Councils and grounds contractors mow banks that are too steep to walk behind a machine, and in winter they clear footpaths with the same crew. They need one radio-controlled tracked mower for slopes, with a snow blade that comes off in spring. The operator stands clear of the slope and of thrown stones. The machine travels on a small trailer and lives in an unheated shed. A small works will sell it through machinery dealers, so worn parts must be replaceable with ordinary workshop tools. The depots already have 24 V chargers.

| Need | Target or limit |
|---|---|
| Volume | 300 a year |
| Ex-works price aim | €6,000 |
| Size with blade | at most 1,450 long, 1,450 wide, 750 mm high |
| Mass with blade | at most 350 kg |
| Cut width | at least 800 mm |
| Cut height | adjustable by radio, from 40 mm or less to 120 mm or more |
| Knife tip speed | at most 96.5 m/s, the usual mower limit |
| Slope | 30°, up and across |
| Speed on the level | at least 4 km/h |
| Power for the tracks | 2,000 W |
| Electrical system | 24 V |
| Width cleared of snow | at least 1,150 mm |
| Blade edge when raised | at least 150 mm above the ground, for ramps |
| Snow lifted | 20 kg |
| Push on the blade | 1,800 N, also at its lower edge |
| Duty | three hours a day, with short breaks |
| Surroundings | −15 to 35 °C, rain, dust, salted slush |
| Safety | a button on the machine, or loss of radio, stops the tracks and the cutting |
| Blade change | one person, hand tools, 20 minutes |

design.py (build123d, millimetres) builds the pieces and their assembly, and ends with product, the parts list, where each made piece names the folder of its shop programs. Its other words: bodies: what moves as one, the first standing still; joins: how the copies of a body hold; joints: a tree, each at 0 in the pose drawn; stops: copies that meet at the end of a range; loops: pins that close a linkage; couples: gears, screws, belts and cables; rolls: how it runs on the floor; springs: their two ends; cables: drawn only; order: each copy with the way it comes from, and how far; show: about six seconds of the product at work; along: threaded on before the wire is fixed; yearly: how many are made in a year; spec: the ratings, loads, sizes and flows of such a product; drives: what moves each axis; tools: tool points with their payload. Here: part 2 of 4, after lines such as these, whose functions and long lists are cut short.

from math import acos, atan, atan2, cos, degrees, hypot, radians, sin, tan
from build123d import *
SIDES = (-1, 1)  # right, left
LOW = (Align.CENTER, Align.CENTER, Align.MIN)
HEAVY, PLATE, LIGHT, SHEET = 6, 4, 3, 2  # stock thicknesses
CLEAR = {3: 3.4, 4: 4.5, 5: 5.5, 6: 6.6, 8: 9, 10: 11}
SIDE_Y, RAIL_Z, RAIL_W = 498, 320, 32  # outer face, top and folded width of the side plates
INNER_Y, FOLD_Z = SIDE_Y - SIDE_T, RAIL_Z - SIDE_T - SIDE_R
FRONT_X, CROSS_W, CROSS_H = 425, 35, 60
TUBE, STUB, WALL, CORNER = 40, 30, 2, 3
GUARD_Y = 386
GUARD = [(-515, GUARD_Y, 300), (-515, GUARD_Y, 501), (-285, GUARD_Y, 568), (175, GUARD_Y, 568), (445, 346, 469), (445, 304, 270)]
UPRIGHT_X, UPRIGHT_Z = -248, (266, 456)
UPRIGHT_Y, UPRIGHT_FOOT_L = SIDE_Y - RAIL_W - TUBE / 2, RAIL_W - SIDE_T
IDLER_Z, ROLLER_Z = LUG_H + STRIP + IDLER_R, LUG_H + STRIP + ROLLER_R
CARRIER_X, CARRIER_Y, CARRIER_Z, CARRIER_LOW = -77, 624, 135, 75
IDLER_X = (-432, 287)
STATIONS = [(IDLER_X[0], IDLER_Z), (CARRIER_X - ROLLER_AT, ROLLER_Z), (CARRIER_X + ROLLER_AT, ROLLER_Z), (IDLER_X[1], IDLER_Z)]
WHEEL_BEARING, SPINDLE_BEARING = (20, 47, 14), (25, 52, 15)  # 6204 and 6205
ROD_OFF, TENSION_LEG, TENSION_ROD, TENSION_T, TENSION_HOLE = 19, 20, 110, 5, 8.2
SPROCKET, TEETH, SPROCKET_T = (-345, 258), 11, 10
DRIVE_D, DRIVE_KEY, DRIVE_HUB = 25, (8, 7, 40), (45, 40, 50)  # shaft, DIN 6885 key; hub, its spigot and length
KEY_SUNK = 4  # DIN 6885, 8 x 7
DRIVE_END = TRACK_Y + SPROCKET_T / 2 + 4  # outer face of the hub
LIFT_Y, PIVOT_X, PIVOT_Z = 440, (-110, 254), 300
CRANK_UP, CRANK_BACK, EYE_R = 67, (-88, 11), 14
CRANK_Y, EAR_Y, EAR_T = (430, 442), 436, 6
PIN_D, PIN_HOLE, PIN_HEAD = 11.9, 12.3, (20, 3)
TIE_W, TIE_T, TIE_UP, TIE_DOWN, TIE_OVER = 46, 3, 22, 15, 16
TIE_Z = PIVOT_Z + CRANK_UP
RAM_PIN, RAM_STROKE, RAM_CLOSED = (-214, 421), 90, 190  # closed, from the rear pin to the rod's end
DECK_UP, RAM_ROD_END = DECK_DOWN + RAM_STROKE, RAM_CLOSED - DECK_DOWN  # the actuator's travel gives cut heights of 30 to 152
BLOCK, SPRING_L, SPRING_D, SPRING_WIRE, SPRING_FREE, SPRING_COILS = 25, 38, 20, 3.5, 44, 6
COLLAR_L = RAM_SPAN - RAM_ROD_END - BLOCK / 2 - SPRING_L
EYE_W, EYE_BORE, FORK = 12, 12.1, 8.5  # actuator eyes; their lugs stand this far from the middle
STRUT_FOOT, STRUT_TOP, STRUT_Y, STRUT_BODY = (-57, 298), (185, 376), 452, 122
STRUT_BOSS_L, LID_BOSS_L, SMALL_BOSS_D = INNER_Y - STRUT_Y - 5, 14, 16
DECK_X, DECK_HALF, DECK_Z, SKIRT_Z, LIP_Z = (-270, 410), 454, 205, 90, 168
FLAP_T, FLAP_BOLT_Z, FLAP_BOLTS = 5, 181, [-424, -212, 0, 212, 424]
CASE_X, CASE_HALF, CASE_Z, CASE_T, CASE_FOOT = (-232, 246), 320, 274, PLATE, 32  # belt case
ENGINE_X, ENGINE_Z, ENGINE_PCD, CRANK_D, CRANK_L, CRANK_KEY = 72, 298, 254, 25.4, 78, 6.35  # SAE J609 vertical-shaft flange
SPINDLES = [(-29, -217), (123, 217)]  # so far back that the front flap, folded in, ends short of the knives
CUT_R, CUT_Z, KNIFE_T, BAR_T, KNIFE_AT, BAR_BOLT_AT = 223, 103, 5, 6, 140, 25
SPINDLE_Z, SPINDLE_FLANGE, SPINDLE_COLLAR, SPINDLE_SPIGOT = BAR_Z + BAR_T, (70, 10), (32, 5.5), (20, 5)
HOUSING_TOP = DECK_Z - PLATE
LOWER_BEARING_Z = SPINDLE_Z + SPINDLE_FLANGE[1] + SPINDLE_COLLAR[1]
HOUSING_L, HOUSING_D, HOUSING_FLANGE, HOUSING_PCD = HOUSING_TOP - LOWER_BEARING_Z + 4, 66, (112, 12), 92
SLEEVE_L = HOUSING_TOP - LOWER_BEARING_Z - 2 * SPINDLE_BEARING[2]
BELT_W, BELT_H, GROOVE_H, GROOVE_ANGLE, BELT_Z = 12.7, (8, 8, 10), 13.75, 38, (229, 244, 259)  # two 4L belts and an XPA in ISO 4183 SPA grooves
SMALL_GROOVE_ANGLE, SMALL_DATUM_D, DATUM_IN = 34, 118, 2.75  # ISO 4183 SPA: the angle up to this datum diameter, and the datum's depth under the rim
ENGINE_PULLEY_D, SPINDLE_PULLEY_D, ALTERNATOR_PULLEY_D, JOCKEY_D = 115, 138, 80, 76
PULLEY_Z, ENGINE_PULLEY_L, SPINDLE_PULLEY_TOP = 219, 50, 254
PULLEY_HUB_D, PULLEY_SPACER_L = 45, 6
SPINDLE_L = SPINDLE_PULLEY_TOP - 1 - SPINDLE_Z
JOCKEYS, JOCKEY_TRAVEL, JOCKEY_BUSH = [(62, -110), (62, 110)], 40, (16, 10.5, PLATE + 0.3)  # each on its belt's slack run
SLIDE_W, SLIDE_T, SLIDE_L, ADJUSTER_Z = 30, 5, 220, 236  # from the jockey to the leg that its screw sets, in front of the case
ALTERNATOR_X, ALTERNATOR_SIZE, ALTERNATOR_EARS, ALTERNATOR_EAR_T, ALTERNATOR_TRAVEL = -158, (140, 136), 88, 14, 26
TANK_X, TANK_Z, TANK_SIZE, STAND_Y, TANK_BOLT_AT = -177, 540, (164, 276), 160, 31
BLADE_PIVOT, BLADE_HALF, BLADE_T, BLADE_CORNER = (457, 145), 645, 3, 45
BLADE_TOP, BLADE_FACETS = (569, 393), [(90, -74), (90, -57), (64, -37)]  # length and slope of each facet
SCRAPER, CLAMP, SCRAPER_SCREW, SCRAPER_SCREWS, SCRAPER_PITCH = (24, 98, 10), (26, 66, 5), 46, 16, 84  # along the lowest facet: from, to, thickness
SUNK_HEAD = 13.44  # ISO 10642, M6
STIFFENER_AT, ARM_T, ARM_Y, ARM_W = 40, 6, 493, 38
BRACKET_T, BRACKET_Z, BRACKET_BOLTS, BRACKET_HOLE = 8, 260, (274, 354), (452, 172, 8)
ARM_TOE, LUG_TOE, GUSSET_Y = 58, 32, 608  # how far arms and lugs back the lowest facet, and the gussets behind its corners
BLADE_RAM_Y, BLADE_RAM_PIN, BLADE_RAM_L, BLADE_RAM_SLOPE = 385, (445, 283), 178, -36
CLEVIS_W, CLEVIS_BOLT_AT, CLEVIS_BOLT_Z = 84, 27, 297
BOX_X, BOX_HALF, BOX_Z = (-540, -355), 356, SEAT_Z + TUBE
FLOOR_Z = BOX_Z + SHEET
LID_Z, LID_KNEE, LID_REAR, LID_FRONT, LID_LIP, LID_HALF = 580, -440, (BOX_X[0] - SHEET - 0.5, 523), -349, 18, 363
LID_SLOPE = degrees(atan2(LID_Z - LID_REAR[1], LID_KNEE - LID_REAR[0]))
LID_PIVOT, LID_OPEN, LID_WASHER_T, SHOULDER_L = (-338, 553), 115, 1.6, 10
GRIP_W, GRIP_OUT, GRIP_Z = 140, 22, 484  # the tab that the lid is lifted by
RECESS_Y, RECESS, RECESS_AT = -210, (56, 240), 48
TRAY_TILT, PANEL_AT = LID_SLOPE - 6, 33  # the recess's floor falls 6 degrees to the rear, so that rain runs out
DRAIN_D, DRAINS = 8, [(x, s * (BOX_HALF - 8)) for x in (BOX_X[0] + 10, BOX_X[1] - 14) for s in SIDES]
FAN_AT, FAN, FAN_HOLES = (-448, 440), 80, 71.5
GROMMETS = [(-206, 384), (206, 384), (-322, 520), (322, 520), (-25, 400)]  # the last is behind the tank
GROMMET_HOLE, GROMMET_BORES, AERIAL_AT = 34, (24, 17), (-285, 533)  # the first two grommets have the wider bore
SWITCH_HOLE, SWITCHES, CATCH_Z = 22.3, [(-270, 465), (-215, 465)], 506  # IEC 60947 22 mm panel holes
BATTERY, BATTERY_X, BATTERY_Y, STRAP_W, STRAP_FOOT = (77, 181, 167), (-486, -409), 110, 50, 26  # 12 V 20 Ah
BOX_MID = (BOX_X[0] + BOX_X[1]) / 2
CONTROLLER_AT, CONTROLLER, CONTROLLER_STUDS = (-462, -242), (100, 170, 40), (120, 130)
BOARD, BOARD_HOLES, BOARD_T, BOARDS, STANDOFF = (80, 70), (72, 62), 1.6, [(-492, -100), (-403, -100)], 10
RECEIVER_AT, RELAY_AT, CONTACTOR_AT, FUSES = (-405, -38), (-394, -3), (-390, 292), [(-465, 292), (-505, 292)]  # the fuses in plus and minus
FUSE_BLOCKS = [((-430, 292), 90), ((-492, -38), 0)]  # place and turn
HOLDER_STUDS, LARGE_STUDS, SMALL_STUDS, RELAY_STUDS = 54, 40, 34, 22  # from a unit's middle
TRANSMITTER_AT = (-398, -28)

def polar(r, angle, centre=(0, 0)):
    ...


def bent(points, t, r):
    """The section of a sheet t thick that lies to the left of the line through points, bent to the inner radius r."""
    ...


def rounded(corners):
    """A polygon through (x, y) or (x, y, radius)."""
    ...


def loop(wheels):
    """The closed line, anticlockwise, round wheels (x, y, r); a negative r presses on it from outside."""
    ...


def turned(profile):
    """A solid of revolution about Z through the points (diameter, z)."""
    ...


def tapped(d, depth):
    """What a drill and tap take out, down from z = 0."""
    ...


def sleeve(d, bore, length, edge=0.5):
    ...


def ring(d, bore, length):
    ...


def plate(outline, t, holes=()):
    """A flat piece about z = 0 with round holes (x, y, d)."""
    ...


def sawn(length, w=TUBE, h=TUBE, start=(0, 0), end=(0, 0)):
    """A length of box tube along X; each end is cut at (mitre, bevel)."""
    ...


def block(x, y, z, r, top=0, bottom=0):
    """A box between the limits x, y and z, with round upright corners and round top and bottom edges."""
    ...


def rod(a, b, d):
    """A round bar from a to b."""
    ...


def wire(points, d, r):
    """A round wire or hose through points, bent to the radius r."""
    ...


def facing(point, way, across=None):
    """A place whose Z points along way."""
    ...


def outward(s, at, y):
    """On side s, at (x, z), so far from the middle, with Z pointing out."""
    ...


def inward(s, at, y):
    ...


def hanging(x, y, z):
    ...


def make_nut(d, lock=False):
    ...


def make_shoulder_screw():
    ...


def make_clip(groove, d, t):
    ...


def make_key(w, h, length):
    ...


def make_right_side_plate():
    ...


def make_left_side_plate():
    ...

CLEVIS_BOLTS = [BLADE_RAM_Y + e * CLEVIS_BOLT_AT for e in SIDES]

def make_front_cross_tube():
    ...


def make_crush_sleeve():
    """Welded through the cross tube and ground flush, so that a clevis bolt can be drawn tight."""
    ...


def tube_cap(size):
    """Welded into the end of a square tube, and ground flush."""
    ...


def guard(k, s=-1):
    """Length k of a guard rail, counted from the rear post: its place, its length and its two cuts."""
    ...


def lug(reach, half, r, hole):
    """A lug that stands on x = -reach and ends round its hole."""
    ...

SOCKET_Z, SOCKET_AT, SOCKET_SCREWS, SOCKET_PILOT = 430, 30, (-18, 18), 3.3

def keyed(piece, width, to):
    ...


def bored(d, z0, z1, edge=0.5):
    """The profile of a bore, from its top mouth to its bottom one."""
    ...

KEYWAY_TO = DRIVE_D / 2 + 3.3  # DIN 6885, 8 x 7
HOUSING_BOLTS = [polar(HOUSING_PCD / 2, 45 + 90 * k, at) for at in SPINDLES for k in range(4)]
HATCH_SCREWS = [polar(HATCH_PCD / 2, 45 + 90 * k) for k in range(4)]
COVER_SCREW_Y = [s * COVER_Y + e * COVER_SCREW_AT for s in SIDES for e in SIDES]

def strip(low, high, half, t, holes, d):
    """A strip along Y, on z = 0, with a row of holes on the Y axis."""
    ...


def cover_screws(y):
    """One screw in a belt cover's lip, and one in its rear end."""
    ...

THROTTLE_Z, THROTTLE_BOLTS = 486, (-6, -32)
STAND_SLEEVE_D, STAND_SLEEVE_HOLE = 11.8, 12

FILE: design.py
def make_stand_sleeve():
    """Welded through the stand and ground flush, so that a throttle bolt can be drawn tight."""
    return sleeve(STAND_SLEEVE_D, CLEAR[6], STUB)


def make_stand_plate():
    return plate(rounded([(-64, -15, 4), (64, -15, 4), (64, 15, 4), (-64, 15, 4)]), HEAVY, [(e * TANK_BOLT_AT, 0, 6) for e in SIDES])


# Cutter drive

def groove_floor(d):
    angle = SMALL_GROOVE_ANGLE if d - 2 * DATUM_IN <= SMALL_DATUM_D else GROOVE_ANGLE
    return BELT_W - 2 * GROOVE_H * tan(radians(angle / 2))


def grooves(d, heights):
    floor = groove_floor(d)
    return [p for z in heights for p in ((d, z - BELT_W / 2), (d - 2 * GROOVE_H, z - floor / 2), (d - 2 * GROOVE_H, z + floor / 2), (d, z + BELT_W / 2))]


CRANK_KEYWAY_TO = CRANK_D / 2 + 2.9


def make_engine_pulley():
    d, length = ENGINE_PULLEY_D, ENGINE_PULLEY_L
    rim = [(d - 2, 0), (d, 1), *grooves(d, [z - PULLEY_Z for z in BELT_Z]), (d, length - 1), (d - 2, length)]
    return keyed(turned(rim + bored(CRANK_D, 0, length)), CRANK_KEY, CRANK_KEYWAY_TO)


PULLEY_HUB_Z = HOUSING_TOP + PULLEY_SPACER_L


def make_spindle_pulley():
    d, hub, low, top = SPINDLE_PULLEY_D, PULLEY_HUB_D, PULLEY_Z - PULLEY_HUB_Z, SPINDLE_PULLEY_TOP - PULLEY_HUB_Z
    rim = [(hub - 1, 0), (hub, 0.5), (hub, low), (d - 2, low), (d, low + 1), *grooves(d, [z - PULLEY_HUB_Z for z in BELT_Z[:2]]), (d, top - 1), (d - 2, top)]
    return keyed(turned(rim + bored(SPINDLE_BEARING[0], 0, top)), DRIVE_KEY[0], KEYWAY_TO)


def make_pulley_spacer():
    """Takes the end bolt's pull from the pulley's hub to the upper bearing's inner ring."""
    return sleeve(SPINDLE_COLLAR[0], SPINDLE_BEARING[0] + 0.5, PULLEY_SPACER_L, 0.3)


def belt_wheels(k):
    engine = (ENGINE_X, 0, ENGINE_PULLEY_D / 2)
    if k == 2:
        return [engine, (ALTERNATOR_X, 0, ALTERNATOR_PULLEY_D / 2)]
    return [engine, (*SPINDLES[k], SPINDLE_PULLEY_D / 2), (*JOCKEYS[k], -JOCKEY_D / 2)]


def make_belt(k):
    path, inner = loop(belt_wheels(k)), BELT_W / 2 - BELT_H[k] * tan(radians(GROOVE_ANGLE / 2))
    way = path % 0
    with BuildPart() as belt:
        with BuildSketch(Plane(path @ 0, x_dir=(-way.Y, way.X, 0), z_dir=way)):
            Polygon((0, -BELT_W / 2), (BELT_H[k], -inner), (BELT_H[k], inner), (0, BELT_W / 2), align=None)
        sweep(path=path)
    return belt.part


SPINDLE_KEY = (8, 7, 32)
SPINDLE_KEY_AT, SPINDLE_THREAD = SPINDLE_L - 24, 24
SPINDLE_D = SPINDLE_BEARING[0] - 0.01


def spindle_profile():
    (flange, thick), (collar, high), (spigot, deep) = SPINDLE_FLANGE, SPINDLE_COLLAR, SPINDLE_SPIGOT
    return [(0, -deep), (spigot - 1, -deep), (spigot, 0.5 - deep), (spigot, 0), (flange - 1, 0), (flange, 0.5), (flange, thick - 0.5), (flange - 1, thick), (collar, thick), (collar, thick + high),
            (SPINDLE_D, thick + high), (SPINDLE_D, SPINDLE_L - 1), (SPINDLE_D - 2, SPINDLE_L), (0, SPINDLE_L)]


def make_spindle():
    with BuildPart() as shaft:
        add(turned(spindle_profile()))
        with Locations([(e * BAR_BOLT_AT, 0) for e in SIDES]):
            Hole(5)
        with Locations((0, 0, SPINDLE_L)):
            add(tapped(10, SPINDLE_THREAD), mode=Mode.SUBTRACT)
        with Locations((SPINDLE_BEARING[0] / 2 - KEY_SUNK, 0, SPINDLE_KEY_AT)):
            add(make_key(*SPINDLE_KEY), mode=Mode.SUBTRACT)
    return shaft.part


HOUSING_SEAT, HOUSING_LIP = SPINDLE_BEARING[1] - 0.02, 45


def housing_outside():
    flange, thick = HOUSING_FLANGE
    return [(HOUSING_D, -HOUSING_L), (HOUSING_D + 3, -thick - 3), (HOUSING_D + 9, -thick), (flange, -thick), (flange, 0)]


def make_spindle_housing():
    """Bolted from below into nuts welded on the deck, so that a spindle comes out with the belt case in place."""
    with BuildPart() as housing:
        add(turned([*housing_outside(), (HOUSING_SEAT + 2, 0), (HOUSING_SEAT, -1), (HOUSING_SEAT, 4 - HOUSING_L), (HOUSING_LIP, 4 - HOUSING_L), (HOUSING_LIP, -HOUSING_L)]))
        with PolarLocations(HOUSING_PCD / 2, 4, 45):
            Hole(CLEAR[8] / 2)
    return housing.part


def make_inner_sleeve():
    return sleeve(SPINDLE_COLLAR[0], SPINDLE_BEARING[0] + 0.5, SLEEVE_L)


def make_outer_sleeve():
    return sleeve(SPINDLE_BEARING[1] - 0.1, HOUSING_LIP + 1, SLEEVE_L)


def make_cutter_bar():
    with BuildSketch() as outline:
        add(Face(loop([(-KNIFE_AT, 0, 22), (0, -2, 34), (KNIFE_AT, 0, 22), (0, 2, 34)])))
    return plate(outline.sketch, BAR_T, [(0, 0, SPINDLE_SPIGOT[0] + 0.3), *((e * x, 0, CLEAR[10]) for e in SIDES for x in (BAR_BOLT_AT, KNIFE_AT))])


KNIFE_TIP, KNIFE_HALF, KNIFE_EDGE, KNIFE_BEVEL, KNIFE_BUSH = CUT_R - KNIFE_AT, 22, 30, 30, (16, 10.5, KNIFE_T + 0.5)


def knife_blank():
    """Its tip is an arc about the pivot, so that it stays within the cutting circle however it swings."""
    with BuildPart() as blank:
        with BuildSketch():
            Circle(KNIFE_HALF)
            Polygon((0, -KNIFE_HALF), (KNIFE_TIP, -KNIFE_HALF), (KNIFE_TIP, 10), (0, KNIFE_HALF), align=None)
            Circle(KNIFE_TIP, mode=Mode.INTERSECT)
            Circle(KNIFE_BUSH[0] / 2 + 0.15, mode=Mode.SUBTRACT)
        extrude(amount=KNIFE_T)
    return blank.part


def make_knife():
    with BuildPart() as knife:
        add(knife_blank())
        with BuildSketch(Plane.YZ.offset(KNIFE_EDGE)):
            Polygon((-KNIFE_HALF, 0), (KNIFE_T / tan(radians(KNIFE_BEVEL)) - KNIFE_HALF, KNIFE_T), (-KNIFE_HALF, KNIFE_T), align=None)
        extrude(amount=KNIFE_TIP, mode=Mode.SUBTRACT)
    return knife.part


def make_knife_bush():
    return sleeve(*KNIFE_BUSH, 0.3)


JOCKEY_Z = DECK_Z + SLIDE_T
JOCKEY_TOP = SPINDLE_PULLEY_TOP + 1 - JOCKEY_Z


def make_jockey_slide():
    """Lies on the deck under the jockey; a screw through its leg moves it either way, and a nut locks the screw."""
    high = ADJUSTER_Z - DECK_Z
    with BuildPart() as bar:
        extrude(Plane.XZ * bent([(-18, 0), (SLIDE_L, 0), (SLIDE_L, high + 14)], SLIDE_T, SLIDE_T), SLIDE_W / 2, both=True)
        Hole(CLEAR[10] / 2)
        with Locations(facing((SLIDE_L, 0, high), (1, 0, 0))):
            Hole(CLEAR[8] / 2, SLIDE_T)
    return bar.part


def make_jockey_bush():
    """A little longer than the deck is thick, so that the jockey's bolt stays tight while the slide moves."""
    return sleeve(*JOCKEY_BUSH, 0.3)


def make_jockey_pulley():
    low, top = PULLEY_Z - JOCKEY_Z, JOCKEY_TOP - 1
    return turned([(20.1, low), (JOCKEY_D + 8, low), (JOCKEY_D + 8, low + 1.5), (JOCKEY_D, low + 2.5), (JOCKEY_D, top - 2.5), (JOCKEY_D + 8, top - 1.5), (JOCKEY_D + 8, top), (26, top), (26, top - 8), (20.1, top - 8)])


def make_jockey_hub():
    top = JOCKEY_TOP
    return turned([(10.3, 0), (28, 0), (28, PULLEY_Z - JOCKEY_Z - 0.1), (20, PULLEY_Z - JOCKEY_Z - 0.1), (20, top - 8.9), (25, top - 8.9), (25, top), (10.3, top)])


ALTERNATOR_STUD = (0, 25)


def make_alternator():
    d, high = ALTERNATOR_SIZE
    with BuildPart() as case:
        add(turned([(0, 0), (d - 6, 0), (d, 6), (d, 44), (d - 4, 44), (d - 4, 78), (d, 78), (d, high - 16), (d - 20, high), (0, high)]))
        with BuildSketch():
            SlotOverall(2 * ALTERNATOR_EARS + 28, 28, rotation=90)
            with Locations([(0, s * ALTERNATOR_EARS) for s in SIDES]):
                Circle(CLEAR[8] / 2, mode=Mode.SUBTRACT)
        extrude(amount=ALTERNATOR_EAR_T)
        with PolarLocations(d / 2, 18, 10):
            with Locations((0, 0, high - 36)):
                Box(10, 7, 26, mode=Mode.SUBTRACT)
        with Locations((*ALTERNATOR_STUD, high)):
            Cylinder(4, 14, align=LOW)
        Cylinder(8.55, 100, align=LOW, mode=Mode.SUBTRACT)
    return case.part


def make_alternator_rotor():
    z, d = BELT_Z[2] - CASE_Z, ALTERNATOR_PULLEY_D
    return turned([(0, z - 14), (22, z - 14), (22, z - 9), (d, z - 9), *grooves(d, [z]), (d, z + 9), (17, z + 9), (17, 99.9), (0, 99.9)])


# Engine: one bought unit, about its shaft, on its mounting face

COWL_LOW, COWL_TOP, SCREEN_R, SCREEN_TOP = 184, 272, 100, 306
COWL = [(COWL_LOW, 0, 285), (205, 0, 285), (228, 1, 280), (247, 7, 266), (260, 17, 240), (268, 29, 195), (COWL_TOP, 42, 135)]  # height, drawn in at sides and rear, nose
STARTER_AT, SOLENOID_AT, MUFFLER_AT = (58, -146), (-45, -158), (-136, 126)
DIPSTICK_AT, DRAIN_AT, OIL_FILTER_AT = (-87, 167), (14, 215), (-78, 52)
PUMP_IN, PUMP_OUT, CARBURETTOR_IN = (-22, -120, 70), (26, -128, 30), (198, 150, 128)  # the tips of the hose barbs
CRANK_THREAD = 35  # 7/16-20 UNF


def bolt_head(flats=10):
    """The head of a flange bolt."""
    with BuildPart() as head:
        Cylinder(0.65 * flats, 1.2, align=LOW)
        with BuildSketch():
            RegularPolygon(flats / 2, 6, major_radius=False)
        extrude(amount=0.55 * flats)
    return head.part


def cowl_body(grown=0):
    with BuildPart() as body:
        for z, inset, nose in COWL:
            wide, tip, rear = 136 - inset, 112 - inset + max(0, 240 - nose) / 9, inset - 124
            corners = [(rear, -wide, 62 - inset / 2), (70, -wide, 150), (nose + grown, -tip, 34), (nose + grown, tip, 34), (70, wide, 150), (rear, wide, 62 - inset / 2)]
            with BuildSketch(Plane.XY.offset(z + grown * (z > 230))):
                add(rounded(corners))
        loft()
    return body.part


def make_engine_cowl():
    with BuildPart() as crest:
        add(cowl_body(3))
        with Locations((205, 0, 250)):
            Box(210, 124, 90, mode=Mode.INTERSECT)
        with Locations((275, 0, 250)):
            with GridLocations(0, 15, 1, 7):
                Box(56, 2.5, 100, mode=Mode.SUBTRACT)
        with BuildSketch(Plane.XY.offset(230)) as recess:
            with Locations((170, 0)):
                Rectangle(136, 104)
            Circle(136, mode=Mode.SUBTRACT)
            fillet(recess.vertices(), 5)
        extrude(amount=60, mode=Mode.SUBTRACT)
    with BuildPart() as cowl:
        add(cowl_body())
        add(crest.part)
        add(turned([(0, 250), (240, 250), (232, COWL_TOP + 2), (224, COWL_TOP + 6), (0, COWL_TOP + 6)]))
        with Locations(STARTER_AT):
            add(turned([(0, COWL_LOW), (76, COWL_LOW), (74, 226), (62, 244), (36, 260), (0, 263)]))
        with Locations((0, 0, 230)):
            Cylinder(SCREEN_R - 6, 60, align=LOW, mode=Mode.SUBTRACT)
        with Locations(facing((118, -126, 198), (0, -1, 0))):
            Cylinder(7, 10, align=LOW)
            add(Pos(0, 0, 10) * bolt_head())
    return cowl.part


def make_engine_screen():
    low = COWL_TOP + 6
    with BuildSketch() as slots:
        for r in range(92, 24, -10):
            Circle(r)
            Circle(r - 6, mode=Mode.SUBTRACT)
        for k in range(6):
            Rectangle(200, 4, rotation=30 * k + 10, mode=Mode.SUBTRACT)
    with BuildPart() as screen:
        add(turned([(2 * SCREEN_R - 6, low), (2 * SCREEN_R + 4, low), (2 * SCREEN_R, SCREEN_TOP - 3), (2 * SCREEN_R - 6, SCREEN_TOP), (0, SCREEN_TOP), (0, SCREEN_TOP - 3), (2 * SCREEN_R - 9, SCREEN_TOP - 3)]))
        extrude(Plane.XY.offset(SCREEN_TOP) * slots.sketch, -4, mode=Mode.SUBTRACT)
        with Locations((0, 0, low + 13)):
            with PolarLocations(SCREEN_R, 60):
                Box(14, 5, 18, mode=Mode.SUBTRACT)
        with PolarLocations(SCREEN_R - 9, 4, 45):
            add(block((-4, 12), (-12, 12), (low, SCREEN_TOP), 3))
            add(block((-1, 20), (-8, 8), (low + 4, SCREEN_TOP), 4), mode=Mode.SUBTRACT)
            add(Pos(5.5, 0, low + 4) * bolt_head(8))
    return screen.part


def crankcase():
    return block((-108, 104), (-104, 104), (16, COWL_LOW), 55)


def sump_flange():
    return block((-112, 108), (-108, 108), (58, 66), 58)


def make_engine_block():
    with BuildPart() as engine:
        add(block((-112, 112), (-112, 112), (0, 16), 24))
        add(crankcase())
        add(sump_flange())
        add(block((100, 262), (-14, 88), (74, COWL_LOW), 8))
        for x in range(116, 250, 12):
            with Locations((x, 37, 124)):
                Box(3, 128, 112)
        add(block((210, 262), (88, 176), (108, 150), 10))  # carburettor
        add(rod((238, 150, 78), (238, 150, 161), 44))
        add(rod(CARBURETTOR_IN, Vector(CARBURETTOR_IN) + (16, 0, 0), 7))
        add(rod((-60, -100, 150), (-60, -150, 150), 14))
        add(rod((210, -14, 126), (210, -96, 126), 30))
        with PolarLocations(ENGINE_PCD / 2, 4, 45):
            add(Rot(180, 0, 0) * tapped(10, 22), mode=Mode.SUBTRACT)
        Cylinder(17.55, 150, align=LOW, mode=Mode.SUBTRACT)
        add(make_engine_muffler(), mode=Mode.SUBTRACT)
        add(make_engine_solenoid(), mode=Mode.SUBTRACT)
    return engine.part


def make_engine_starter_nose():
    with BuildPart() as nose:
        with Locations(STARTER_AT):
            add(turned([(0, 146), (62, 146), (70, 152), (70, COWL_LOW), (0, COWL_LOW)]))
        add(block((8, 108), (-150, -90), (166, 180), 12))
        with Locations([(STARTER_AT[0] + e * 42, -138, 180) for e in SIDES]):
            Cylinder(5, 3.5, align=LOW)
        with Locations([facing((STARTER_AT[0] + e * 34, STARTER_AT[1], 175), (0, -1, 0)) for e in SIDES]):
            Cylinder(8, 20, align=LOW)
            add(Pos(0, 0, 20) * bolt_head())
        with Locations(facing((0, -146, 166), (0, -1, 0))):  # lifting eye
            add(ring(30, 14, 3))
        add(crankcase(), mode=Mode.SUBTRACT)
    return nose.part


def make_engine_oil_filter():
    with BuildPart() as can:
        with Locations(facing((OIL_FILTER_AT[0], -60, OIL_FILTER_AT[1]), (0, -1, 0))):
            add(turned([(0, 0), (50, 0), (50, 50), (68, 50), (68, 55), (65, 55), (65, 98), (62, 103), (54, 106), (0, 106)]))
        add([crankcase(), sump_flange()], mode=Mode.SUBTRACT)
    return can.part


def make_engine_rectifier():
    with BuildPart() as rectifier:
        add(block((-130, -80), (-128, -84), (150, 172), 4))
        with Locations((-113, -112, 174)):
            with GridLocations(6, 0, 5, 1):
                Box(2, 28, 6)
        add(block((-104, -86), (-142, -126), (146, 176), 2))  # its plug
        with Locations(facing((-120, -128, 161), (0, -1, 0))):
            add(bolt_head(8))
        add(crankcase(), mode=Mode.SUBTRACT)
    return rectifier.part


def make_engine_plug_cap():
    return wire([(256, -14, 150), (256, -44, 150), (256, -44, COWL_LOW)], 12, 12)


def make_engine_fuel_pump():
    with BuildPart() as pump:
        add(block((-40, 12), (-150, -104), (22, 56), 8))
        add(rod((-20, -150, 40), (-20, -162, 40), 26))
        with Locations([facing((x, -150, z), (0, -1, 0)) for x, z in ((-1, 28), (-1, 50))]):
            add(bolt_head(7))
        add([rod(PUMP_IN, Vector(PUMP_IN) - (0, 0, 16), 7), rod(PUMP_OUT, Vector(PUMP_OUT) - (16, 0, 0), 7)])
    return pump.part


CRANK_SHOULDER, CRANK_KEY_SIZE = PULLEY_Z + ENGINE_PULLEY_L - ENGINE_Z, (CRANK_KEY, CRANK_KEY, 38)
CRANK_KEY_AT = (CRANK_SHOULDER - CRANK_L) / 2
CRANK_KEY_FLOOR = CRANK_D / 2 - 3.6


def make_engine_shaft():
    with BuildPart() as shaft:
        add(turned([(0, -CRANK_L), (CRANK_D - 2, -CRANK_L), (CRANK_D - 0.03, 1 - CRANK_L), (CRANK_D - 0.03, CRANK_SHOULDER), (35, CRANK_SHOULDER), (35, 149.9), (0, 149.9)]))
        with Locations((CRANK_KEY_FLOOR, 0, CRANK_KEY_AT)):
            add(make_key(*CRANK_KEY_SIZE), mode=Mode.SUBTRACT)
        with Locations((0, 0, -CRANK_L)):
            Cylinder(5.55, CRANK_THREAD, align=LOW, mode=Mode.SUBTRACT)
    return shaft.part


def make_engine_valve_cover():
    with BuildPart() as cover:
        with BuildSketch(Plane.YZ.offset(262)):
            with Locations((37, 126)):
                RectangleRounded(112, 84, 10)
        extrude(amount=6)
        with BuildSketch(Plane.XZ.offset(11)):
            add(rounded([(268, 90), (279, 90), (298, 116, 6), (298, 150, 8), (268, 158)]))
        extrude(amount=-96)
        with Locations([facing((268, y, 162.5), (1, 0, 0)) for y in (-9, 83)]):
            add(bolt_head(8))
    return cover.part


def make_engine_air_cleaner():
    with BuildPart() as cleaner:
        for z, rear, nose, inner, outer in ((184, 58, 284, 128, 204), (205, 58, 283, 128, 204), (226, 61, 274, 129, 202), (246, 68, 244, 133, 198), (258, 84, 200, 141, 190)):
            with BuildSketch(Plane.XY.offset(z)):
                r = 0.3 * (outer - inner - 8)
                add(rounded([(rear, inner + 12, 12), (nose, inner - 6, r), (nose, outer - 14, r), (rear, outer, r)]))
        loft()
        for low, high, grown in ((161, 180, 0), (180, 184, 2)):
            with BuildSketch(Plane.XY.offset(low)):
                add(rounded([(58 - grown, 140 - grown, 12), (284 + grown, 122 - grown, 20), (284 + grown, 190 + grown, 22), (58 - grown, 204 + grown, 20)]))
            extrude(amount=high - low)
        with Locations((239, 157)):
            add(turned([(0, 215), (38, 215), (32, 246), (26, 246), (26, 256), (0, 256)]))
            with Locations((0, 0, 256)):
                Box(24, 5, 6, align=LOW)
        with Locations((145, 168, 258)):
            with GridLocations(0, 12, 1, 3):
                Box(90, 3, 4)
        add(cowl_body(), mode=Mode.SUBTRACT)
    return cleaner.part


def make_engine_muffler():
    ribs = [p for z in (30, 58, 86, 114) for p in ((80, z - 5), (85, z - 2), (85, z + 2), (80, z + 5))]
    with BuildPart() as muffler:
        with Locations(facing((128, *MUFFLER_AT), (1, 0, 0))):
            add(turned([(0, 0), (60, 0), (80, 10), *ribs, (80, 132), (62, 146), (0, 149)]))
        add(rod((210, -90, 126), (210, -136, 126), 32))
    return muffler.part


def make_engine_cage():
    y, z = MUFFLER_AT
    hoop = [(y + 40, z + 48), (y - 52, z + 48), (y - 52, z - 48), (y + 20, z - 48)]
    with BuildPart() as cage:
        for x in range(114, 270, 38):
            add(wire([(x, *p) for p in hoop], 3.5, 20))
        for dy, dz in ((30, 48), (0, 48), (-28, 48), (-52, 22), (-52, -4), (-52, -26), (-20, -48)):
            add(rod((110, y + dy, z + dz), (270, y + dy, z + dz), 3))
        add(rod((152, y + 30, z + 48), (152, y + 30, COWL_LOW), 2.6))
        add(rod((228, y + 36, z + 48), (228, y + 36, COWL_LOW), 2.6))
    return cage.part


def make_engine_starter():
    with BuildPart() as starter:
        with Locations(STARTER_AT):
            add(turned([(0, 44), (50, 44), (66, 52), (66, 146), (0, 146)]))
    return starter.part


def make_engine_solenoid():
    with BuildPart() as solenoid:
        with Locations(SOLENOID_AT):
            add(turned([(0, 150), (38, 150), (38, 160), (44, 160), (44, 166), (38, 166), (38, 204), (26, 212), (0, 212)]))
            with Locations([(e * 10, 0, 136) for e in SIDES]):
                Cylinder(3, 14, align=LOW)
        with BuildSketch(Plane.XZ.offset(136)):
            with Locations((SOLENOID_AT[0], 192)):
                SlotOverall(84, 28)
                with GridLocations(60, 0, 2, 1):
                    SlotOverall(12, 7, mode=Mode.SUBTRACT)
        extrude(amount=6)
    return solenoid.part


def make_engine_tubes():
    """Dipstick tube and oil drain hose."""
    with BuildPart() as tubes:
        add(wire([(-50, 104, 40), (-50, 130, 40), (*DIPSTICK_AT, 120), (*DIPSTICK_AT, 250)], 22, 24))
        add(wire([(14, 104, 36), (*DRAIN_AT, 36), (*DRAIN_AT, 296)], 17, 45))
        add(rod((*DIPSTICK_AT, 190), (*DRAIN_AT, 190), 6))
        with Locations((*DRAIN_AT, 284)):  # hose clip
            Cylinder(10.5, 9)
            with Locations([(e * 5, 14, 0) for e in SIDES]):
                Box(1.5, 12, 6)
        add(crankcase(), mode=Mode.SUBTRACT)
    return tubes.part


def knob(d, high, flutes):
    with BuildPart() as cap:
        Cylinder(d / 2, high, align=LOW)
        fillet(cap.edges().group_by(Axis.Z)[-1], high / 4)
        with PolarLocations(0.6 * d, flutes):
            Cylinder(0.14 * d, high, align=LOW, mode=Mode.SUBTRACT)
    return cap.part


# Fuel tank and throttle

TANK_TOP, TANK_PAD, TANK_TAP = 54, 3, (0, -24, -78)  # the tap and its filter bowl are under the middle, and its barb points to the right


def make_tank():
    (long, wide), top, low, elbow = TANK_SIZE, TANK_TOP, -66, (0, 0, TANK_TAP[2])
    with BuildPart() as tank:
        add(block((-long / 2, long / 2), (-wide / 2, wide / 2), (0, top), 24, top=14))
        add(block((3 - long / 2, long / 2 - 3), (3 - wide / 2, wide / 2 - 3), (low, 0), 24, bottom=18))
        add(block((-long / 2 - 5, long / 2 + 5), (-wide / 2 - 5, wide / 2 + 5), (-2, 0), 28))
        add(block((-46, 46), (-STAND_Y - 13, STAND_Y + 13), (-2, 0), 10))
        with GridLocations(0, wide - 100, 1, 2):
            add(block((15 - long / 2, long / 2 - 15), (-35, 35), (top - 4, top + TANK_PAD), 10, top=2.5))
        add(turned([(0, top), (96, top), (88, top + 6), (44, top + 6), (44, top + 16), (0, top + 16)]))
        add([turned([(0, low), (16, low), (16, low - 18), (26, low - 18), (24, low - 38), (18, low - 42), (0, low - 42)]), rod(elbow, TANK_TAP, 7)])
        add(block((1 - long / 2, long / 2 - 1), (1 - wide / 2, wide / 2 - 1), (-1, top - 1), 23, top=13), mode=Mode.SUBTRACT)
        add(block((4 - long / 2, long / 2 - 4), (4 - wide / 2, wide / 2 - 4), (low + 1, -1), 23, bottom=17), mode=Mode.SUBTRACT)
        add([rod((0, 0, 0), (0, 0, top + 16), 40), rod((0, 0, 0), (0, 0, elbow[2] - 3), 6), rod(elbow, TANK_TAP, 4.5)], mode=Mode.SUBTRACT)
        with GridLocations(2 * TANK_BOLT_AT, 2 * STAND_Y, 2, 2):
            Hole(CLEAR[6] / 2)
    return tank.part


def make_tank_cap():
    with BuildPart() as cap:
        add(knob(74, 18, 8))
        Cylinder(22, 8, align=LOW, mode=Mode.SUBTRACT)
    return cap.part


def make_tank_gauge():
    with BuildPart() as gauge:
        add(block((-34, 34), (-15, 15), (0, 7), 5, top=2))
        add(block((-20, 20), (-7, 7), (5, 7), 3), mode=Mode.SUBTRACT)
    return gauge.part


def make_throttle():
    """Its back lies on y = 0, and its two bolts stand on the Z axis."""
    with BuildPart() as throttle:
        add(block((-14, 14), (0, 3), (-44, 14), 1))
        add(block((-26, 26), (3, 20), (8, 40), 2))
        add(block((-34, 34), (4, 30), (40, 43), 3))
        add(rod((0, 20, 43), (0, 20, 80), 7))
        with Locations([facing((0, 0, z), (0, 1, 0)) for z in THROTTLE_BOLTS]):
            Hole(CLEAR[6] / 2)
    return throttle.part


def make_throttle_knob():
    with BuildPart() as ball:
        with Locations((0, 20, 80)):
            add(turned([(0, 0), (14, 0), (22, 7), (38, 11), (40, 17), (34, 23), (18, 27), (0, 28)]))
    return ball.part


# Snow blade, drawn in side view

BLADE_LINE = [BLADE_TOP]
for length, slope in BLADE_FACETS:
    BLADE_LINE.append(polar(length, slope, BLADE_LINE[-1]))
BLADE_RAM_END = polar(BLADE_RAM_L, BLADE_RAM_SLOPE, BLADE_RAM_PIN)
SCRAPER_Y = [(k - (SCRAPER_SCREWS - 1) / 2) * SCRAPER_PITCH for k in range(SCRAPER_SCREWS)]


def on_facet(k, along, out=0):
    """A point so far down facet k, and so far in front of its face."""
    return polar(out, BLADE_FACETS[k][1] + 90, polar(along, BLADE_FACETS[k][1], BLADE_LINE[k]))


def facet_place(k, along, out, y=0):
    """X runs down the facet, and Z out of its face."""
    (x, z), (dx, dz) = on_facet(k, along, out), polar(1, BLADE_FACETS[k][1])
    return Location(Plane((x, y, z), x_dir=(dx, 0, dz), z_dir=(-dz, 0, dx)))


def blade_back(k):
    """Where the back of facet k meets that of the one above."""
    return on_facet(k, -BLADE_T * tan(radians(BLADE_FACETS[k][1] - BLADE_FACETS[k - 1][1]) / 2), -BLADE_T)


def make_snow_blade():
    with BuildPart() as blade:
        extrude(Plane.XZ * bent(BLADE_LINE[::-1], BLADE_T, BLADE_T), BLADE_HALF, both=True)
        fillet(blade.edges().filter_by(lambda e: abs(e.length - BLADE_T) < 0.01).group_by(Axis.Z)[-1], BLADE_CORNER)
        with Locations([facet_place(2, SCRAPER_SCREW, 0, y) for y in SCRAPER_Y]):
            Hole(CLEAR[6] / 2, BLADE_T + 1)
    return blade.part


STIFFENER_HALF = BLADE_HALF - 1


def make_blade_stiffener():
    return sawn(2 * STIFFENER_HALF, STUB, STUB)


def make_stiffener_cap():
    return tube_cap(STUB)


def stiffener_notch():
    near, far, deep = STIFFENER_AT - STUB / 2 - 0.15, STIFFENER_AT + STUB / 2 + 0.15, -BLADE_T - STUB - 0.1
    return [on_facet(1, far, -BLADE_T), on_facet(1, far, deep), on_facet(1, near, deep), on_facet(1, near, -BLADE_T)]


def make_blade_rib():
    return plate(rounded([(569, 275, 6), (587, 233, 6), on_facet(1, 84, -BLADE_T), *stiffener_notch(), blade_back(1), on_facet(0, 40, -BLADE_T)]), PLATE)


def make_blade_gusset():
    """Carries a blow on the scraper's corner to the stiffener"""
    knee = on_facet(1, BLADE_FACETS[1][0], -BLADE_T - STUB)
    return plate(rounded([stiffener_notch()[1], (*knee, 20), on_facet(2, ARM_TOE, -BLADE_T - 10), on_facet(2, ARM_TOE, -BLADE_T), blade_back(2), stiffener_notch()[0]]), ARM_T)


def make_blade_arm():
    slope = 31
    lower, upper = (polar(ARM_W / 2, slope + a, BLADE_PIVOT) for a in (-90, 90))
    with BuildSketch() as outline:
        add(rounded([lower, (*polar(160, slope, lower), 20), on_facet(2, ARM_TOE, -BLADE_T - 10), on_facet(2, ARM_TOE, -BLADE_T), blade_back(2), *stiffener_notch(), blade_back(1), on_facet(0, 30, -BLADE_T), (566, 280), (*polar(140, slope, upper), 8), upper]))
        with Locations(BLADE_PIVOT):
            Circle(ARM_W / 2)
    return plate(outline.sketch, ARM_T, [(*BLADE_PIVOT, PIN_HOLE)])


def make_blade_lug():
    """Welded to the sheet across its lowest fold, and to the stiffener, which takes the actuator's pull to the arm."""
    x, z = BLADE_RAM_END
    with BuildSketch() as outline:
        Polygon(polar(13, -70, (x, z)), on_facet(2, LUG_TOE, -BLADE_T), blade_back(2), *stiffener_notch()[:2], polar(13, 125, (x, z)), align=None)
        with Locations((x, z)):
            Circle(13)
    return plate(outline.sketch, PLATE, [(x, z, 8.3)])


def make_scraper():
    return strip(SCRAPER[0] - SCRAPER_SCREW, SCRAPER[1] - SCRAPER_SCREW, BLADE_HALF, SCRAPER[2], SCRAPER_Y, 8)


def make_clamp_strip():
    with BuildPart() as clamp:
        add(strip(CLAMP[0] - SCRAPER_SCREW, CLAMP[1] - SCRAPER_SCREW, BLADE_HALF, CLAMP[2], SCRAPER_Y, CLEAR[6]))
        with Locations([(0, y, CLAMP[2]) for y in SCRAPER_Y]):
            CounterSinkHole(CLEAR[6] / 2, SUNK_HEAD / 2, counter_sink_angle=90)
    return clamp.part


def make_blade_bracket():
    half, knee = 19, (404, BRACKET_Z)
    slope = degrees(atan2(BLADE_PIVOT[1] - knee[1], BLADE_PIVOT[0] - knee[0]))
    back = half * tan(radians(-slope / 2))
    with BuildSketch() as outline:
        add(rounded([(203, BRACKET_Z - half, 12), (knee[0] - back, BRACKET_Z - half, 12), polar(half, slope - 90, BLADE_PIVOT), polar(half, slope + 90, BLADE_PIVOT), (knee[0] + back, BRACKET_Z + half, 14), (203, BRACKET_Z + half, 12)]))
        with Locations(BLADE_PIVOT):
            Circle(half)
        with Locations([(x - 24, BRACKET_Z) for x in BRACKET_BOLTS]):
            SlotCenterToCenter(52, CLEAR[8], mode=Mode.SUBTRACT)
    return plate(outline.sketch, BRACKET_T, [(*BLADE_PIVOT, PIN_HOLE), BRACKET_HOLE])


def make_clevis_plate():
    half, low, high = CLEVIS_W / 2, RAIL_Z - CROSS_H + 2 - CLEVIS_BOLT_Z, 16
    return plate(rounded([(-half, low, 6), (half, low, 6), (half, high, 6), (-half, high, 6)]), PLATE, [(e * CLEVIS_BOLT_AT, 0, CLEAR[8]) for e in SIDES])

def make_clevis_lug():
    return lug(BLADE_RAM_PIN[0] - FRONT_X - PLATE, 17, 12, 8.3)


# Rear box

def lid_under(x):
    """The height of the lid's underside."""
    return min(LID_Z - SHEET, LID_Z - (LID_KNEE - x) * tan(radians(LID_SLOPE)) - SHEET / cos(radians(LID_SLOPE)))


STRAP_HALF, STRAP_ACROSS = BATTERY[1] / 2 + 0.3 + SHEET, BATTERY[0] + 0.3 + SHEET
STRAP_RODS = [(BOX_MID, BATTERY_Y + e * (STRAP_HALF + 15)) for e in SIDES]
STRAP_LEG, STRAP_ROD_L, CLINCH_HOLE = 24, 165, 8.7
STRAP_FOOT_Z = BATTERY[2] + SHEET - STRAP_LEG
UNIT_STUDS = ([(CONTROLLER_AT[0] + a * CONTROLLER_STUDS[0] / 2, CONTROLLER_AT[1] + b * CONTROLLER_STUDS[1] / 2) for a in SIDES for b in SIDES]
              + [polar(e * half, turn, at) for half, units in ((LARGE_STUDS, [(CONTACTOR_AT, 90)]), (HOLDER_STUDS, [(at, 90) for at in FUSES]),
                                                               (SMALL_STUDS, [(RECEIVER_AT, 0), *FUSE_BLOCKS]), (RELAY_STUDS, [(RELAY_AT, 0)])) for at, turn in units for e in SIDES])
STANDOFFS = [(x + a * BOARD_HOLES[0] / 2, y + b * BOARD_HOLES[1] / 2) for x, y in BOARDS for a in SIDES for b in SIDES]
FAN_SCREWS = [(FAN_AT[0] + a * FAN_HOLES / 2, FAN_AT[1] + b * FAN_HOLES / 2) for a in SIDES for b in SIDES]


def make_rear_box():
    rear, front = BOX_X
    with BuildPart() as box:
        extrude(Plane.XZ * bent([(rear, BOX_Z), (front, BOX_Z), (front, lid_under(front) - 2)], SHEET, SHEET), BOX_HALF, both=True)
        for (y, z), d in [(AERIAL_AT, 6.5), *((p, GROMMET_HOLE) for p in GROMMETS)]:
            with Locations(facing((front, y, z), (1, 0, 0))):
                Hole(d / 2, SHEET)
        for places, d in ((STRAP_RODS, CLINCH_HOLE), (UNIT_STUDS, 5), (STANDOFFS, 4.2), (DRAINS, DRAIN_D)):
            with Locations([(x, y, FLOOR_Z) for x, y in places]):
                Hole(d / 2, SHEET)
    return box.part


def make_rear_wall():
    # A welded wall, since a U so deep would strike the brake's ram
    outline = rounded([(-BOX_HALF, FLOOR_Z), (BOX_HALF, FLOOR_Z), (BOX_HALF, lid_under(BOX_X[0]) - 1), (-BOX_HALF, lid_under(BOX_X[0]) - 1)])
    return plate(outline, SHEET, [(0, CATCH_Z, CLINCH_HOLE), *((*p, SWITCH_HOLE) for p in SWITCHES)])


def make_box_end():
    (rear, front), knee = BOX_X, LID_KNEE + SHEET * tan(radians(LID_SLOPE / 2))
    with BuildSketch() as vent:
        Circle(FAN / 2 - 2)
        Circle(15, mode=Mode.SUBTRACT)
        for angle in (0, 90):
            Rectangle(FAN, 4, rotation=angle, mode=Mode.SUBTRACT)
        fillet(vent.vertices(), 4)
    with BuildSketch() as outline:
        add(rounded([(rear, BOX_Z, 4), (front, BOX_Z, 4), (front, lid_under(front), 4), (knee, lid_under(knee), 4), (rear, lid_under(rear))]))
        with Locations(FAN_AT):
            add(vent.sketch, mode=Mode.SUBTRACT)
    return plate(outline.sketch, SHEET, [(*p, CLEAR[4]) for p in FAN_SCREWS])


def on_lid(down, y, out=0):
    """A place on the lid's slope: X runs up it, and Z out of it."""
    return Pos(LID_KNEE, y, LID_Z) * Rot(0, -LID_SLOPE, 0) * Pos(-down, 0, out)


def make_lid():
    fold, slope = 2 * SHEET, hypot(LID_KNEE - LID_REAR[0], LID_Z - LID_REAR[1])
    side = bent([(LID_HALF, -14), (LID_HALF, 0), (-LID_HALF, 0), (-LID_HALF, -14)], SHEET, SHEET)
    with BuildPart() as lid:
        extrude(Plane.XZ * bent([(LID_FRONT, LID_Z - LID_LIP), (LID_FRONT, LID_Z), (LID_KNEE, LID_Z), LID_REAR, (LID_REAR[0], CATCH_Z - 12)], SHEET, SHEET), LID_HALF - fold - 1, both=True)
        extrude(Plane.XZ * bent([(LID_REAR[0], CATCH_Z), (LID_REAR[0], GRIP_Z), (LID_REAR[0] - GRIP_OUT, GRIP_Z)], SHEET, SHEET), GRIP_W / 2, both=True)
        fillet(lid.edges().filter_by(Axis.Z).group_by(Axis.X)[0], 8)
        extrude(Pos(LID_KNEE + 5, 0, LID_Z) * (Plane.YZ * side), LID_FRONT - LID_KNEE - fold - 7, dir=(1, 0, 0))
        extrude(on_lid(slope - 6, 0) * (Plane.YZ * side), slope - 11, dir=(cos(radians(LID_SLOPE)), 0, sin(radians(LID_SLOPE))))
        with BuildSketch(Plane(on_lid(RECESS_AT, RECESS_Y))):
            RectangleRounded(*RECESS, 3)
        extrude(amount=-SHEET, mode=Mode.SUBTRACT)
        with Locations(facing((LID_REAR[0], 0, CATCH_Z), (-1, 0, 0))):
            Hole(4, SHEET)
    return lid.part


PANEL_HOLES, TRAY_FLANGE = (-70, 0, 70), 14
TRAY_X = (-RECESS[0] / 2 - 1, RECESS[0] / 2 + 2 + SHEET)
TRAY_DEEP = -2 * SHEET - (TRAY_X[1] - TRAY_X[0]) * tan(radians(TRAY_TILT))


def on_tray(y):
    """A place on the tray's floor, from the middle of the recess."""
    return Pos(TRAY_X[0], y, -2 * SHEET) * Rot(0, TRAY_TILT, 0) * Pos(PANEL_AT, 0, SHEET)


def make_panel_tray():
    low, high = TRAY_X
    with BuildPart() as tray:
        extrude(Plane.XZ * bent([(low - TRAY_FLANGE, -2 * SHEET), (low, -2 * SHEET), (high, TRAY_DEEP), (high, -SHEET)], SHEET, SHEET), RECESS[1] / 2 + 4, both=True)
        with Locations([on_tray(y) for y in PANEL_HOLES]):
            Hole(SWITCH_HOLE / 2)
    return tray.part


def make_panel_end():
    low, high = TRAY_X
    return plate(rounded([(low - 4, -SHEET), (low - 4, -3 * SHEET), (high, TRAY_DEEP - 3, 3), (high, -SHEET)]), SHEET)


def make_lid_ear():
    """Its heel meets the box when the lid stands open past the upright."""
    back, top, reach = LID_FRONT - LID_PIVOT[0], LID_Z - LID_PIVOT[1] - 5, 24
    heel = polar(reach, 180 + LID_OPEN + degrees(acos((LID_PIVOT[0] - BOX_X[1]) / reach)))
    return plate(rounded([(back, top), (back, -6, 3), (-2, -12, 6), heel, (12, 12), (back + 8, top, 3)]), LIGHT, [(0, 0, 8.2)])


def make_battery_strap():
    half, top, foot = STRAP_HALF, BATTERY[2] + SHEET, STRAP_FOOT_Z
    with BuildPart() as strap:
        extrude(Plane.YZ * bent([(half + STRAP_FOOT, foot), (half, foot), (half, top), (-half, top), (-half, foot), (-half - STRAP_FOOT, foot)], SHEET, SHEET), STRAP_W / 2, both=True)
        extrude(Plane.XZ * bent([(STRAP_ACROSS, foot), (STRAP_ACROSS, top), (-STRAP_ACROSS, top), (-STRAP_ACROSS, foot)], SHEET, SHEET), STRAP_W / 2, both=True)
        with Locations([(0, y - BATTERY_Y, foot) for _, y in STRAP_RODS]):
            Hole(CLEAR[6] / 2, SHEET)
    return strap.part


# Electrics

def make_battery():
    with BuildPart() as battery:
        Box(*BATTERY, align=LOW)
        chamfer(battery.edges().group_by(Axis.Z)[-1], 3)
        with Locations([(-22, e * 72, BATTERY[2]) for e in SIDES]):
            Box(12, 12, 6, align=LOW)
    return battery.part


def footed(size, foot, holes, terminals=()):
    """A case on a flange with stud holes, and terminals (x, y) on top."""
    with BuildPart() as unit:
        add(block((-size[0] / 2, size[0] / 2), (-size[1] / 2, size[1] / 2), (0, size[2]), 4, top=2))
        add(block((-foot[0] / 2, foot[0] / 2), (-foot[1] / 2, foot[1] / 2), (0, 3), 4))
        with Locations(holes):
            Hole(CLEAR[5] / 2)
        for x, y in terminals:
            with Locations((x, y, size[2])):
                Cylinder(4, 8, align=LOW)
    return unit.part


CONTROLLER_POLES = [(x, 72) for x in range(-40, 41, 16)]  # battery, left motor, right motor


def make_controller():
    with BuildPart() as controller:
        add(footed(CONTROLLER, (CONTROLLER_STUDS[0] + 16, CONTROLLER[1] - 20), [(a * CONTROLLER_STUDS[0] / 2, b * CONTROLLER_STUDS[1] / 2) for a in SIDES for b in SIDES], CONTROLLER_POLES))
        add(block((-30, 30), (-40, 20), (CONTROLLER[2], CONTROLLER[2] + 8), 5))
        with Locations((0, -10, CONTROLLER[2] + 2)):
            add(ring(56, 22, 6), mode=Mode.SUBTRACT)
    return controller.part


def make_relay_board():
    with BuildPart() as board:
        with BuildSketch():
            RectangleRounded(*BOARD, 2)
            with GridLocations(*BOARD_HOLES, 2, 2):
                Circle(1.6, mode=Mode.SUBTRACT)
        extrude(amount=BOARD_T)
    return board.part


def make_fan():
    with BuildPart() as fan:
        add(block((-FAN / 2, FAN / 2), (-FAN / 2, FAN / 2), (0, 25), 5))
        with Locations((0, 0, 3)):
            add(ring(FAN - 4, 34, 22), mode=Mode.SUBTRACT)
        with BuildSketch():
            Circle(FAN / 2 - 2)
            Circle(17, mode=Mode.SUBTRACT)
            for angle in (45, 135):
                Rectangle(FAN, 5, rotation=angle, mode=Mode.SUBTRACT)
        extrude(amount=3, mode=Mode.SUBTRACT)
        for k in range(7):
            with Locations(Rot(0, 0, k * 360 / 7) * Pos(25, 0, 14) * Rot(35, 0, 0)):
                Box(21, 20, 1.2)
        with GridLocations(FAN_HOLES, FAN_HOLES, 2, 2):
            Hole(CLEAR[4] / 2)
    return fan.part


def make_fan_guard():
    with BuildPart() as grille:
        with BuildSketch():
            for angle in (45, 135):
                Rectangle(FAN_HOLES * 2 ** 0.5, 1.6, rotation=angle)
            with GridLocations(FAN_HOLES, FAN_HOLES, 2, 2):
                Circle(4)
                Circle(CLEAR[4] / 2, mode=Mode.SUBTRACT)
        extrude(amount=1.6)
        for r in range(8, 39, 6):
            with Locations((0, 0, 2.1)):
                Torus(r, 0.8)
    return grille.part


def make_vent_filter():
    with BuildPart() as screen:
        with BuildSketch():
            RectangleRounded(FAN + 2, FAN + 2, 5)
            with GridLocations(9, 9, 7, 7):
                Rectangle(8, 8, mode=Mode.SUBTRACT)
            with GridLocations(FAN_HOLES, FAN_HOLES, 2, 2):
                Circle(CLEAR[4] / 2, mode=Mode.SUBTRACT)
        extrude(amount=1)
    return screen.part


def make_grommet(bore):
    return turned([(bore, 3), (GROMMET_HOLE + 7, 3), (GROMMET_HOLE + 7, 0), (GROMMET_HOLE, 0), (GROMMET_HOLE, -SHEET), (GROMMET_HOLE + 5, -SHEET), (GROMMET_HOLE + 3, -SHEET - 3), (bore, -SHEET - 3)])


def panel_unit(head, d=22, deep=34):
    """A head (diameter, z) on the panel at z = 0, and a threaded barrel behind it."""
    return turned([(0, -deep), (d - d / 5, -deep), (d - d / 5, -14), (d, -14), (d, 0), *head])


def make_panel_nut(d, flats, high):
    with BuildPart() as nut:
        with BuildSketch():
            RegularPolygon(flats / 2, 6, major_radius=False)
            Circle(d / 2, mode=Mode.SUBTRACT)
        extrude(amount=high)
    return nut.part


def make_charging_socket():
    with BuildPart() as socket:
        add(panel_unit([(30, 0), (30, 7), (26, 9), (0, 9)], deep=24))
        with BuildSketch():
            SlotOverall(46, 14)
        extrude(amount=5)
        with GridLocations(37, 0, 2, 1):
            add(turned([(0, 5), (6, 5), (6, 6), (4, 7), (0, 7)]))
    return socket.part


def make_plug():
    with BuildPart() as plug:
        Box(18, 14, 44)
        Box(22, 17, 16)
    return plug.part


def make_cable_tie():
    with BuildPart() as tie:
        add(ring(12, 9, 4))
        with Locations((-7.5, 0, 2)):
            Box(5, 5, 4)
        with Locations((5.25, 0, 2)):
            Box(1.5, 12, 12)
    return tie.part


def make_transmitter_base():
    return block((-46, 46), (-108, 108), (0, 22), 22, bottom=9)


STICKS = [(-8, e * 72) for e in SIDES]


def make_transmitter_top():
    with BuildPart() as top:
        add(block((-47, 47), (-109, 109), (22, 38), 23, top=6))
        with Locations([(x, y, 29) for x, y in STICKS]):
            Cylinder(20, 9, align=LOW, mode=Mode.SUBTRACT)
        add(block((-20, 10), (-32, 32), (37, 38), 3), mode=Mode.SUBTRACT)
        add(make_transmitter_controls(), mode=Mode.SUBTRACT)
    return top.part


def make_transmitter_controls():
    """Guard handles, sticks, screen and switches."""
    with BuildPart() as controls:
        for e in SIDES:
            add(wire([(-32, e * 94, 30), (-32, e * 94, 46), (-32, e * 122, 70), (32, e * 122, 70), (32, e * 94, 46), (32, e * 94, 30)], 8, 9))
            add([rod((-8, e * 72, 30), (-8, e * 72, 33), 39), rod((-8, e * 72, 33), (-8, e * 72, 58), 7)])
            add([rod((26, e * y, 30), (26, e * y, 52), 4) for y in (36, 52, 68)])
        add([rod((24, 0, 30), (24, 0, 48), 15), block((-20, 10), (-32, 32), (30, 37.5), 3), block((-37, 37), (-99, 99), (22, 30.5), 4)])
    return controls.part


# Places

WHEELS = [(s, at) for s in SIDES for at in STATIONS]
IDLERS = [(s, e, (x, IDLER_Z)) for s in SIDES for e, x in zip(SIDES, IDLER_X)]
ROLLERS = [(s, at) for s in SIDES for at in STATIONS[1:3]]
FACES = [(CARRIER_Y, 1), (INNER_Y, -1)]  # the outer and the inner plate that hold each axle
CRANKS = [(s, x) for s in SIDES for x in PIVOT_X]
ON_ENGINE = Pos(ENGINE_X, 0, ENGINE_Z)
ON_TANK = Pos(TANK_X, 0, TANK_Z)
ON_TRANSMITTER = Pos(*TRANSMITTER_AT, LID_Z)
ON_THROTTLE = Pos(TANK_X, STAND_Y + STUB / 2, THROTTLE_Z)
ON_SOCKET = Pos(UPRIGHT_X - TUBE / 2, -UPRIGHT_Y - TUBE / 2, SOCKET_Z)
PANEL = [on_lid(RECESS_AT, RECESS_Y) * on_tray(y) for y in PANEL_HOLES] + [facing((BOX_X[0], *p), (-1, 0, 0)) for p in SWITCHES] + [ON_SOCKET * facing((-SOCKET_AT, 0, 0), (0, -1, 0))]
ON_AERIAL = facing((BOX_X[1], *AERIAL_AT), (1, 0, 0))
TIES = [(2, -265), (2, -60), (2, 140), (3, 215), (3, 385)]  # guard length and x of each cable tie
PLUG_AT, PLUG_WAY = (-277, -398, 516), (0.8, 0, -0.6)
LOOM_PLUG = (410, 345, 385)  # behind each front post


def behind(place, depth):
    """On the far side of what is so thick, facing away."""
    return place * Pos(0, 0, -depth) * Rot(180, 0, 0)


def on_axle(s, at, face, out=0, e=1):
    y, way = face
    return facing((at[0], s * (y + way * out), at[1]), (0, s * way, 0), (e, 0, 0))


def on_tension_rod(s, face, x, e):
    return facing((x, s * (face[0] + face[1] * ROD_OFF), IDLER_Z), (e, 0, 0), (0, s * face[1], 0))


def on_ram(s, along):
    return facing((RAM_PIN[0] + RAM_ROD_END + along, s * LIFT_Y, RAM_PIN[1]), (1, 0, 0))


def under_guard(s, k, x):
    """Where the loom runs under guard length k: X up, Z along it."""
    place = guard(k, s)[0]
    along = (x - GUARD[k][0]) / place.x_axis.direction.X
    return place * facing((along, -s * 8, -TUBE / 2 - 6), (1, 0, 0), (0, 0, 1))


EAR_PINS = [outward(s, (x + CRANK_BACK[0], PIVOT_Z + CRANK_BACK[1]), CRANK_Y[1] + PLATE / 2) for s, x in CRANKS]
BLADE_PINS = [outward(s, BLADE_PIVOT, SIDE_Y + BRACKET_T) for s in SIDES]
PIVOT_PINS = [outward(s, (x, PIVOT_Z), SIDE_Y) for s, x in CRANKS]
TOP_PINS = [outward(s, (x, TIE_Z), LIFT_Y + TIE_W / 2) for s, x in CRANKS]
STRUT_PINS = [outward(s, STRUT_TOP, LIFT_Y + TIE_W / 2 - TIE_T) for s in SIDES]
RAM_BOLTS = [outward(s, at, y + FORK + PLATE / 2) for at, y in ((RAM_PIN, LIFT_Y), (BLADE_RAM_PIN, BLADE_RAM_Y), (BLADE_RAM_END, BLADE_RAM_Y)) for s in SIDES]
BRACKET_PLACES = [outward(s, (x, BRACKET_Z), SIDE_Y + BRACKET_T) for s in SIDES for x in BRACKET_BOLTS]
CLEVIS_PLACES = [facing((FRONT_X + PLATE, s * y, CLEVIS_BOLT_Z), (1, 0, 0)) for s in SIDES for y in CLEVIS_BOLTS]
FLAP_PLACES = [facing((DECK_X[1] + FLAP_T + LIGHT, y, FLAP_BOLT_Z), (1, 0, 0)) for y in FLAP_BOLTS]
SCRAPER_PLACES = [facet_place(2, SCRAPER_SCREW, SCRAPER[2] + CLAMP[2], y) for y in SCRAPER_Y]
THROTTLE_PLACES = [ON_THROTTLE * facing((0, 3, z), (0, 1, 0)) for z in THROTTLE_BOLTS]
KNIVES = [Pos(x + e * KNIFE_AT, y, CUT_Z) * Rot(0, 0, 90 - 90 * e) for x, y in SPINDLES for e in SIDES]
COVER_SCREWS = [*(cover_screws(y)[k] for k in (0, 1) for y in COVER_SCREW_Y), *(hanging(ENGINE_X + x, y, HOUSING_TOP - SHEET) for x, y in HATCH_SCREWS)]
HOUSING_PLACES = [hanging(*p, HOUSING_TOP - HOUSING_FLANGE[1]) for p in HOUSING_BOLTS]
ALTERNATOR_BOLTS = [Pos(ALTERNATOR_X, s * ALTERNATOR_EARS, CASE_Z + ALTERNATOR_EAR_T) for s in SIDES]
ADJUSTERS = [facing((x + SLIDE_L, y, ADJUSTER_Z), (1, 0, 0)) for x, y in JOCKEYS]
LID_HINGES = [inward(s, LID_PIVOT, GUARD_Y - TUBE / 2 - LID_BOSS_L) for s in SIDES]
WIDE_GROMMETS, NARROW_GROMMETS = ([facing((BOX_X[1], *p), (1, 0, 0)) for p in some] for some in (GROMMETS[:2], GROMMETS[2:]))
SHAFT_ENDS = [outward(s, SPROCKET, DRIVE_END) for s in SIDES] + [Pos(*at, SPINDLE_PULLEY_TOP) for at in SPINDLES]
BEARING_Z = (LOWER_BEARING_Z, HOUSING_TOP - SPINDLE_BEARING[2])
SPRING_AT = (COLLAR_L, COLLAR_L + SPRING_L + BLOCK)


def copies(piece, places):
    return [piece.moved(place) for place in places]


if __name__ == "__main__":
    washer = {d: ring(*size) for d, size in ((8, (16, 8.4, 1.6)), (10, (20, 10.5, 2)))}
    large_washer = ring(30, 10.5, 2.5)
    lock_nut = {d: make_nut(d, True) for d in (4, 5, 6, 8, 10)}
    clip, shoulder_screw = make_clip(9, 18.5, 1.1), make_shoulder_screw()
    assembly = Compound(children=[
        Pos(FRONT_X - CROSS_W / 2, -INNER_Y, RAIL_Z - CROSS_H / 2) * Rot(0, 0, 90) * make_front_cross_tube(),  # Front cross tube-1
        *copies(make_crush_sleeve(), [behind(p, PLATE) for p in CLEVIS_PLACES]),  # Crush sleeve
        Pos(0, -SIDE_Y, 0) * make_right_side_plate(),  # Right side plate-1
        Pos(0, SIDE_Y, 0) * make_left_side_plate(),  # Left side plate-1
